Subject: Lidded crucibles for our ashing benches

Hello,

We run a group of mineral and food testing labs and need a lidded laboratory crucible for ashing, calcining and acid digestion. We would take 3,000 sets a year.

Each must hold 50 ml with at least 3 mm left below the brim. It works at up to 1000 °C for long runs, then comes straight out into room air. It meets hydrochloric, nitric and sulfuric acid. We want to see the residue from outside, and nothing in the set may burn off or shed into the sample.

It must stand on a furnace plate or balance pan without rocking, and also hang in our burner triangles, whose clear opening takes a 42 mm circle. Closed, it may be no wider than 60 mm and no taller than 70 mm, to suit our racks. The empty set should weigh no more than 55 g.

The lid is taken off hot, with one tong tip up to 5 mm thick, and should hang level. It must keep dust out and let sample gas escape without pressure building up. People also push lids down with a thumb when cold: allow 50 N. Lids and cups get broken separately, so any lid must fit any cup.

We are aiming at 20 dollars a set from the maker. That is a small scientific glass shop with torches and lathes. It has no press, and there is no money for dedicated moulds.

Regards,
Laboratory purchasing

# The design

**What the bench asks of it**

The working loads are small: 50 ml of sample in the cup, and the lid's own weight on its handle. The two hard cases are the drop from 1000 °C to room air and a 50 N thumb on the cold lid. Glass scatters in strength, so I want at least a factor of two on that short press. The rest is fit: a 42 mm triangle, a 5 mm tong tip, a 60 x 70 mm rack space, and lids that swap between cups.

**1. A glass that stays clear and stiff at 1000 °C**

Everything is clear quartz glass. Borosilicate is cheaper and clear, but softens well below 1000 °C. Alumina takes the heat, but it is opaque and expands more than ten times as much, so sudden cooling is a greater risk.

Quartz expands 0.55 millionths per degree. Even an instant chill of the whole surface gives about 72,000 MPa x 0.55e-6 x 980 / 0.83 = 47 MPa, against a strength of about 48. Air chills it far more gently. Quartz also bears the three acids. There is no glue, coating or gasket to burn off.

**2. A cup that hangs in the triangle and still holds 50 ml**

A plain 48 mm cylinder would perch on a 42 mm triangle instead of sitting in it. A cup tapered at 13° from rim to base would sit well, but at this height holds only about 41 ml.

So the cup does both. The lower wall tapers at 13° a side, from 48 mm down to a 36 mm base measured to the sharp corner. The upper wall is straight. A 42 mm circle meets the taper about 13 mm above the base. The shoulder is eased to R40 outside and R38 inside, which keeps the wall even.

The cup is 46.5 mm high. Its cavity is a cone of 28 ml plus a cylinder of 31 ml, about 59 ml to the brim. Each millimetre of the 44 mm bore holds 1.52 ml, so 50 ml stands about 5.8 mm below the rim.

**3. Two millimetres of wall**

Cup, lid and skirt are all 2 mm. At 3 mm the set would weigh about 65 g, over the limit. At 1.5 mm the lid would see about 25 MPa under the thumb, by the sum in decision 6, and lose the factor of two.

**4. A base that stands clear of its middle**

Closing a tube leaves the middle of the floor uncertain. I raise it 0.4 mm over a 19 mm circle, so the cup stands on a flat band from 19 to about 31 mm across. The heel is R3 outside and R2 inside, which leaves residue no sharp corner.

**5. A lid that swaps, vents and stays on**

A bare disc would slide off. A plug inside the cup would need another tube welded on, and would reach down towards the sample. A short outside skirt comes from the same tube as the lid, so it wins on cost.

The cup is sized to 48 +0/-0.8 mm and the skirt bore to 49 +0.8/-0 mm. Play is therefore 1 to 2.6 mm on diameter for any pair. Raw tube can scatter by 1.5%: a 48.7 mm cup would not enter a 48.2 mm bore, so both are sized hot.

The rim's outer edge is R1.5, which puts its crown on a 45 mm circle. The lid's inside corner is also R1.5, so its seat is flat out to 46 mm. When the lid shifts 0.5 mm and the skirt touches, the crown has just reached the end of the flat. The same holds at the loosest fit. The lid's outside corner is R3.5, concentric with the inside, so the wall stays 2 mm round the bend.

Nothing seals. Gas leaks past the slight waves of the fire-polished rim and down the skirt gap. The lid and its ring weigh about 0.135 N, so over the 45 mm circle they lift at 0.135 / 1,590 mm² = 85 Pa.

**6. A ring for one tong tip**

A solid knob has to be squeezed between two hot, smooth jaws. An upright ring needs one tip through it, and the lid hangs level because its weight lies below the eye.

The eye is 6.5 mm, which clears a 5 mm tip. The rod is 4 mm. Under 50 N the bending moment is 50 x 5.25 / π = 84 N·mm. That gives 13 MPa in a straight rod, and about 19 MPa with a factor of 1.4 for the tight curve. A 3 mm rod would reach about 37 MPa.

The ring is fused to a mound 14 mm across and 1.5 mm high. It settles 1 mm, and the displaced glass flows into an R1 fillet, so the weld has no notch.

For the lid, take a plate on the 45 mm circle with the load spread over the mound and the skirt's help ignored: 3 x 50 / (2π x 2²) x [1.17 ln(22.5/7) + 1] = 14 MPa.

**Making 3,000 sets without a mould**

- **Cup:** 48 x 2 mm tube on the glass lathe. It is paddled to size, tapered, closed and flattened, then cut off. The rim is lapped level, bevelled outside and fire-polished. This asks for a round form, an even wall and an upper wall at the tube's own size.
- **Lid:** 53 x 2 mm tube, closed and flattened at its own wall. The closing bead stays as the mound, which saves removing it. A graphite plug sizes the bore, corner and seat.
- **Ring:** 4 mm rod wound hot round a 6.5 mm graphite pin, its ends fused in the open flame.
- **Bought in:** the two tubes and the rod. There are no fasteners.

**Order of assembly**

1. Degrease the stock and form the three pieces.
2. Hold the ring upright and central over the mound, fuse it, and let it settle 1 mm.
3. Clean off the silica haze, wash and rinse.
4. Anneal the cup and the finished lid separately, and check both for strain in polarised light.
5. Lower the lid on to the cup from above. Check that it neither rocks nor binds.

**Check against the brief**

- **50 ml with 3 mm spare:** met, 5.8 mm. A cup at its lower diameter limit still leaves more than 4 mm.
- **1000 °C in long runs:** met by the glass, which is rated for 1100 °C continuous service.
- **Straight into room air:** to be tested.
- **Acids, clear view, nothing to burn off:** met. Hydrofluoric acid, hot phosphoric acid and hot alkalis attack quartz, so they are ruled out.
- **Nothing to shed:** to be tested with food samples. Alkali salts in their ash can turn hot quartz white and flaky. Before release the buyer must say which salts are ashed, and how hot; any that make the glass flake need a cup of another material.
- **Stands without rocking:** to be tested on each cup. The raised centre cannot touch the plate, but the band round it is flattened by hand in the flame.
- **42 mm triangle:** met, on the straight part of the taper.
- **60 x 70 mm closed:** met, 53 mm wide and 63.5 mm tall. A lid shifted on its seat still overhangs the cup all round, so the width stays the same.
- **55 g:** met, about 45 g (cup 31, lid 13, ring 1).
- **5 mm tong tip, level lift:** met for a round tip, with a 6.5 mm eye. The lid is clear of the rim after 5.5 mm.
- **Dust and gas:** met. The skirt covers the rim, and the lid lifts at about 85 Pa.
- **50 N thumb:** met for a short, straight press with the cup on its base. The ring sees 19 MPa, the lid 14, and the cup's heel only 1 to 2. A press while the cup hangs in a triangle, on three small contacts, is to be tested.
- **Any lid on any cup:** met for entry, 1 to 2.6 mm of play. Sitting flat when off centre still depends on the lid's inside corner and the rim's outer edge, as below.
- **20 dollars:** not costed. The maker has yet to price the glass and the torch and lathe time, and to confirm room for 3,000 sets a year. Stock tube sizes, the bead kept as the mound, no ground joint and no moulds all help keep the price down.

**Weak spots**

- The ring's stress under 50 N exceeds the 6.8 MPa usually allowed for lasting load, so nothing heavy may be stored on the ring. A sideways knock is not covered.
- The crown has no spare flat when the skirt touches, so an oversize inside corner on the lid, or an undersize outer radius on the rim, would make it rock. This stays open: the lid's corner needs R1.5 as its upper limit and the rim's outer edge R1.5 as its lower, with the corner radius of the graphite plug cut smaller to suit.
- The lid is held by weight alone and falls off if the cup is tipped over.
- Salt from fingers starts white patches on hot quartz, so the set needs gloves or clean tongs.

design.py (build123d, millimetres) builds the pieces and their assembly, and ends with product, the parts list, where each made piece names the folder of its shop programs. Its other words: bodies: what moves as one, the first standing still; joins: how the copies of a body hold; joints: a tree, each at 0 in the pose drawn; loose: taken away before the rest moves; stops: copies that meet at the end of a range; order: each copy with the way it comes from, and how far; show: about six seconds of the product at work; carries: the load of its use; yearly: how many are made in a year; spec: the ratings, loads, sizes and flows of such a product; tolerances: datums, sizes and fits that matter, by piece.

FILE: design.py
from math import cos, radians, tan

from build123d import *


GLASS = "quartz glass"

# Cup, from 48 x 2 tube: 59 ml to the brim
CUP_D = 48
CUP_H = 46.5  # the rim lies under the lid
WALL = 2  # of cup and lid
RIM_R = 1.5  # the rim's outer edge, up to its crown
SHOULDER_Z = 26
SHOULDER_R = 40
TAPER = 13  # degrees a side, down to a base of 36
HEEL_R = 3
INSIDE_R = 2  # inside the heel
DISH_D = 19  # the floor rises slightly where the tube is closed, so the cup doesn't rock
DISH_H = 0.4

# Lid, from 53 x 2 tube: its bore is sized to 1 mm or more over the cup, which leaves a gap for the sample's gas
LID_D = 53
BORE_R = LID_D / 2 - WALL
SKIRT_DROP = 5.5  # below the seat
SEAT_CORNER_R = RIM_R  # so the crown stays on the flat seat even with the skirt against the cup
CORNER_R = SEAT_CORNER_R + WALL
FOOT_D = 14  # the mound that carries the ring
FOOT_H = 1.5
FOOT_BLEND_R = 2

# Ring, from rod
ROD_D = 4
EYE_D = 6.5
RING_D = EYE_D + 2 * ROD_D
MELT = 1  # the ring settles this far as it is fused on, and that glass flows out as the fillet
WELD_R = 1
RING_Z = WALL + FOOT_H + RING_D / 2 - MELT  # centre, over the lid's seat
NECK_Z = WALL + FOOT_H + WELD_R / 2  # the weld's waist, where ring and lid meet flat

LIFT = 30

# Corners of the cup's half section (radius, height), before they are rounded
SLOPE = tan(radians(TAPER))
HEEL = (CUP_D / 2 - SHOULDER_Z * SLOPE, 0)
SHOULDER = (CUP_D / 2, SHOULDER_Z)
HEEL_IN = (HEEL[0] + WALL * SLOPE - WALL / cos(radians(TAPER)), WALL)
SHOULDER_IN = (CUP_D / 2 - WALL, SHOULDER_Z + WALL * tan(radians(TAPER / 2)))
CROWN_R = CUP_D / 2 - RIM_R


def corner(sketch, point):
    return sketch.vertices().sort_by_distance(point)[0]


def make_cup():
    """Origin: the middle of the base."""
    with BuildPart() as cup:
        with BuildSketch(Plane.XZ) as half:
            with BuildLine():
                dish = TangentArc((0, DISH_H), (DISH_D / 2, 0), tangent=(1, 0))
                floor = TangentArc((0, WALL + DISH_H), (DISH_D / 2, WALL), tangent=(1, 0))
                outside = Polyline(dish @ 1, HEEL, SHOULDER, (CUP_D / 2, CUP_H - RIM_R))
                inside = Polyline(floor @ 1, HEEL_IN, SHOULDER_IN, (CUP_D / 2 - WALL, CUP_H - (WALL - RIM_R)))
                for side in (outside, inside):
                    TangentArc(side @ 1, (CROWN_R, CUP_H), tangent=(0, 1))  # fire-polished rim
                Line(dish @ 0, floor @ 0)
            make_face()
            fillet(corner(half, HEEL), HEEL_R)
            fillet(corner(half, HEEL_IN), INSIDE_R)
            fillet(corner(half, SHOULDER), SHOULDER_R)
            fillet(corner(half, SHOULDER_IN), SHOULDER_R - WALL)
        revolve(axis=Axis.Z)
    return cup.part


def fused_cover():
    """Lid and ring as one, after the weld has flowed."""
    edge_z = WALL / 2 - SKIRT_DROP
    with BuildPart() as cover:
        with BuildSketch(Plane.XZ) as half:
            with BuildLine():
                foot = TangentArc((0, WALL + FOOT_H), (FOOT_D / 2, WALL), tangent=(1, 0))
                outside = Polyline(foot @ 1, (LID_D / 2, WALL), (LID_D / 2, edge_z))
                inside = Polyline(foot @ 0, (0, 0), (BORE_R, 0), (BORE_R, edge_z))
                TangentArc(outside @ 1, inside @ 1, tangent=(0, -1))  # fire-polished edge
            make_face()
            fillet(corner(half, foot @ 1), FOOT_BLEND_R)
            fillet(corner(half, (LID_D / 2, WALL)), CORNER_R)
            fillet(corner(half, (BORE_R, 0)), SEAT_CORNER_R)
        revolve(axis=Axis.Z)
        with Locations((0, 0, RING_Z)):
            Torus((EYE_D + ROD_D) / 2, ROD_D / 2, rotation=(90, 0, 0))
        fillet(cover.edges(Select.NEW), WELD_R)  # the weld has no notch
    return cover.part


def make_lid():
    """Origin: the middle of the flat underside, which seats on the cup's rim."""
    with BuildPart() as lid:
        add(fused_cover())
        split(bisect_by=Plane.XY.offset(NECK_Z), keep=Keep.BOTTOM)
    return lid.part


def make_ring():
    """Origin: the middle of the eye."""
    with BuildPart() as ring:
        add(Pos(0, 0, -RING_Z) * fused_cover())
        split(bisect_by=Plane.XY.offset(NECK_Z - RING_Z), keep=Keep.TOP)
    return ring.part


if __name__ == "__main__":
    assembly = Compound(children=[
        Location((0, 0, 0)) * make_cup(),  # Cup-1
        Location((0, 0, CUP_H)) * make_lid(),  # Lid-1
        Location((0, 0, CUP_H + RING_Z)) * make_ring(),  # Ring-1
    ])

product = {
    "name": "Quartz lab crucible with lid, 50 ml",
    "yearly": 3000,
    "pieces": {
        "Cup": {"folder": "cup", "material": GLASS, "finish": "clear"},
        "Lid": {"folder": "lid", "material": GLASS, "finish": "clear"},
        "Ring": {"folder": "ring", "material": GLASS, "finish": "clear"},
    },
    "bodies": {"cup": ["Cup-1"], "lid": ["Lid-1", "Ring-1"]},
    # Fused in an oxy-hydrogen flame, then annealed as one; each piece is drawn with its half of the fillet
    "joins": [["Ring-1", "Lid-1", "weld"]],
    # Only its weight holds the lid: it also shifts 0.5 mm each way on its seat, and comes right off
    "joints": [{"name": "lid", "type": "turn-slide", "on": "cup", "moves": "lid",
                "at": [0, 0, CUP_H], "axis": [0, 0, 1], "range": [0, LIFT], "loose": True}],
    "stops": [{"joint": "lid.slide", "at": 0, "between": ["Lid-1", "Cup-1"]}],
    "order": [
        {"put": ["Cup-1"]},
        {"group": "cover", "steps": [{"put": ["Lid-1"]}, {"put": ["Ring-1"], "from": [0, 0, 1], "travel": 10}]},
        {"put": ["@cover"], "from": [0, 0, 1], "travel": LIFT},
    ],
    "show": [
        {"move": {"lid.slide": LIFT}, "seconds": 2},
        {"move": {"lid.turn": 180}, "seconds": 2},
        {"move": {"lid.slide": 0}, "seconds": 2},
    ],
    "carries": [{"on": ["Cup-1"], "newtons": 1.5}],  # 50 ml of mineral sample
    # Play of 1 to 2.6 on the diameter, so that any lid fits any cup
    "tolerances": {"Cup": {"datums": [[(DISH_D / 2 + HEEL[0]) / 2, 0, 0]],  # the base
                           "features": [{"at": [CUP_D / 2, 0, CUP_H - SKIRT_DROP / 2], "size": [-0.8, 0]}]},
                   "Lid": {"datums": [[0, 0, 0]],  # the seat
                           "features": [{"at": [BORE_R, 0, -SKIRT_DROP / 2], "size": [0, 0.8]}]}},
    "spec": {
        "size": [LID_D, LID_D, CUP_H + RING_Z + RING_D / 2],
        "grams": 45,
        "range_c": [20, 1100],
        "celsius": [20, 1100],
        "bar": 0,  # nothing seals: gas lifts the lid at about 85 Pa
        "wetted": ["Cup-1", "Lid-1"],
        "meets": ["air", "HCl", "HNO3", "H2SO4"],
        # No standard holds for these faces: their sizes are the maker's own.
        "mates": [["Cup-1", "flat base", [0, 0, 0], [0, 0, -1]],
                  ["Cup-1", f"crucible rim {CUP_D}", [0, 0, CUP_H], [0, 0, 1]],
                  ["Lid-1", f"lid seat {CUP_D}", [0, 0, CUP_H], [0, 0, -1]]],
        "loads": [{"on": "Ring-1", "newtons": 50, "way": [0, 0, -1]}],  # a thumb presses on the ring
    },
}
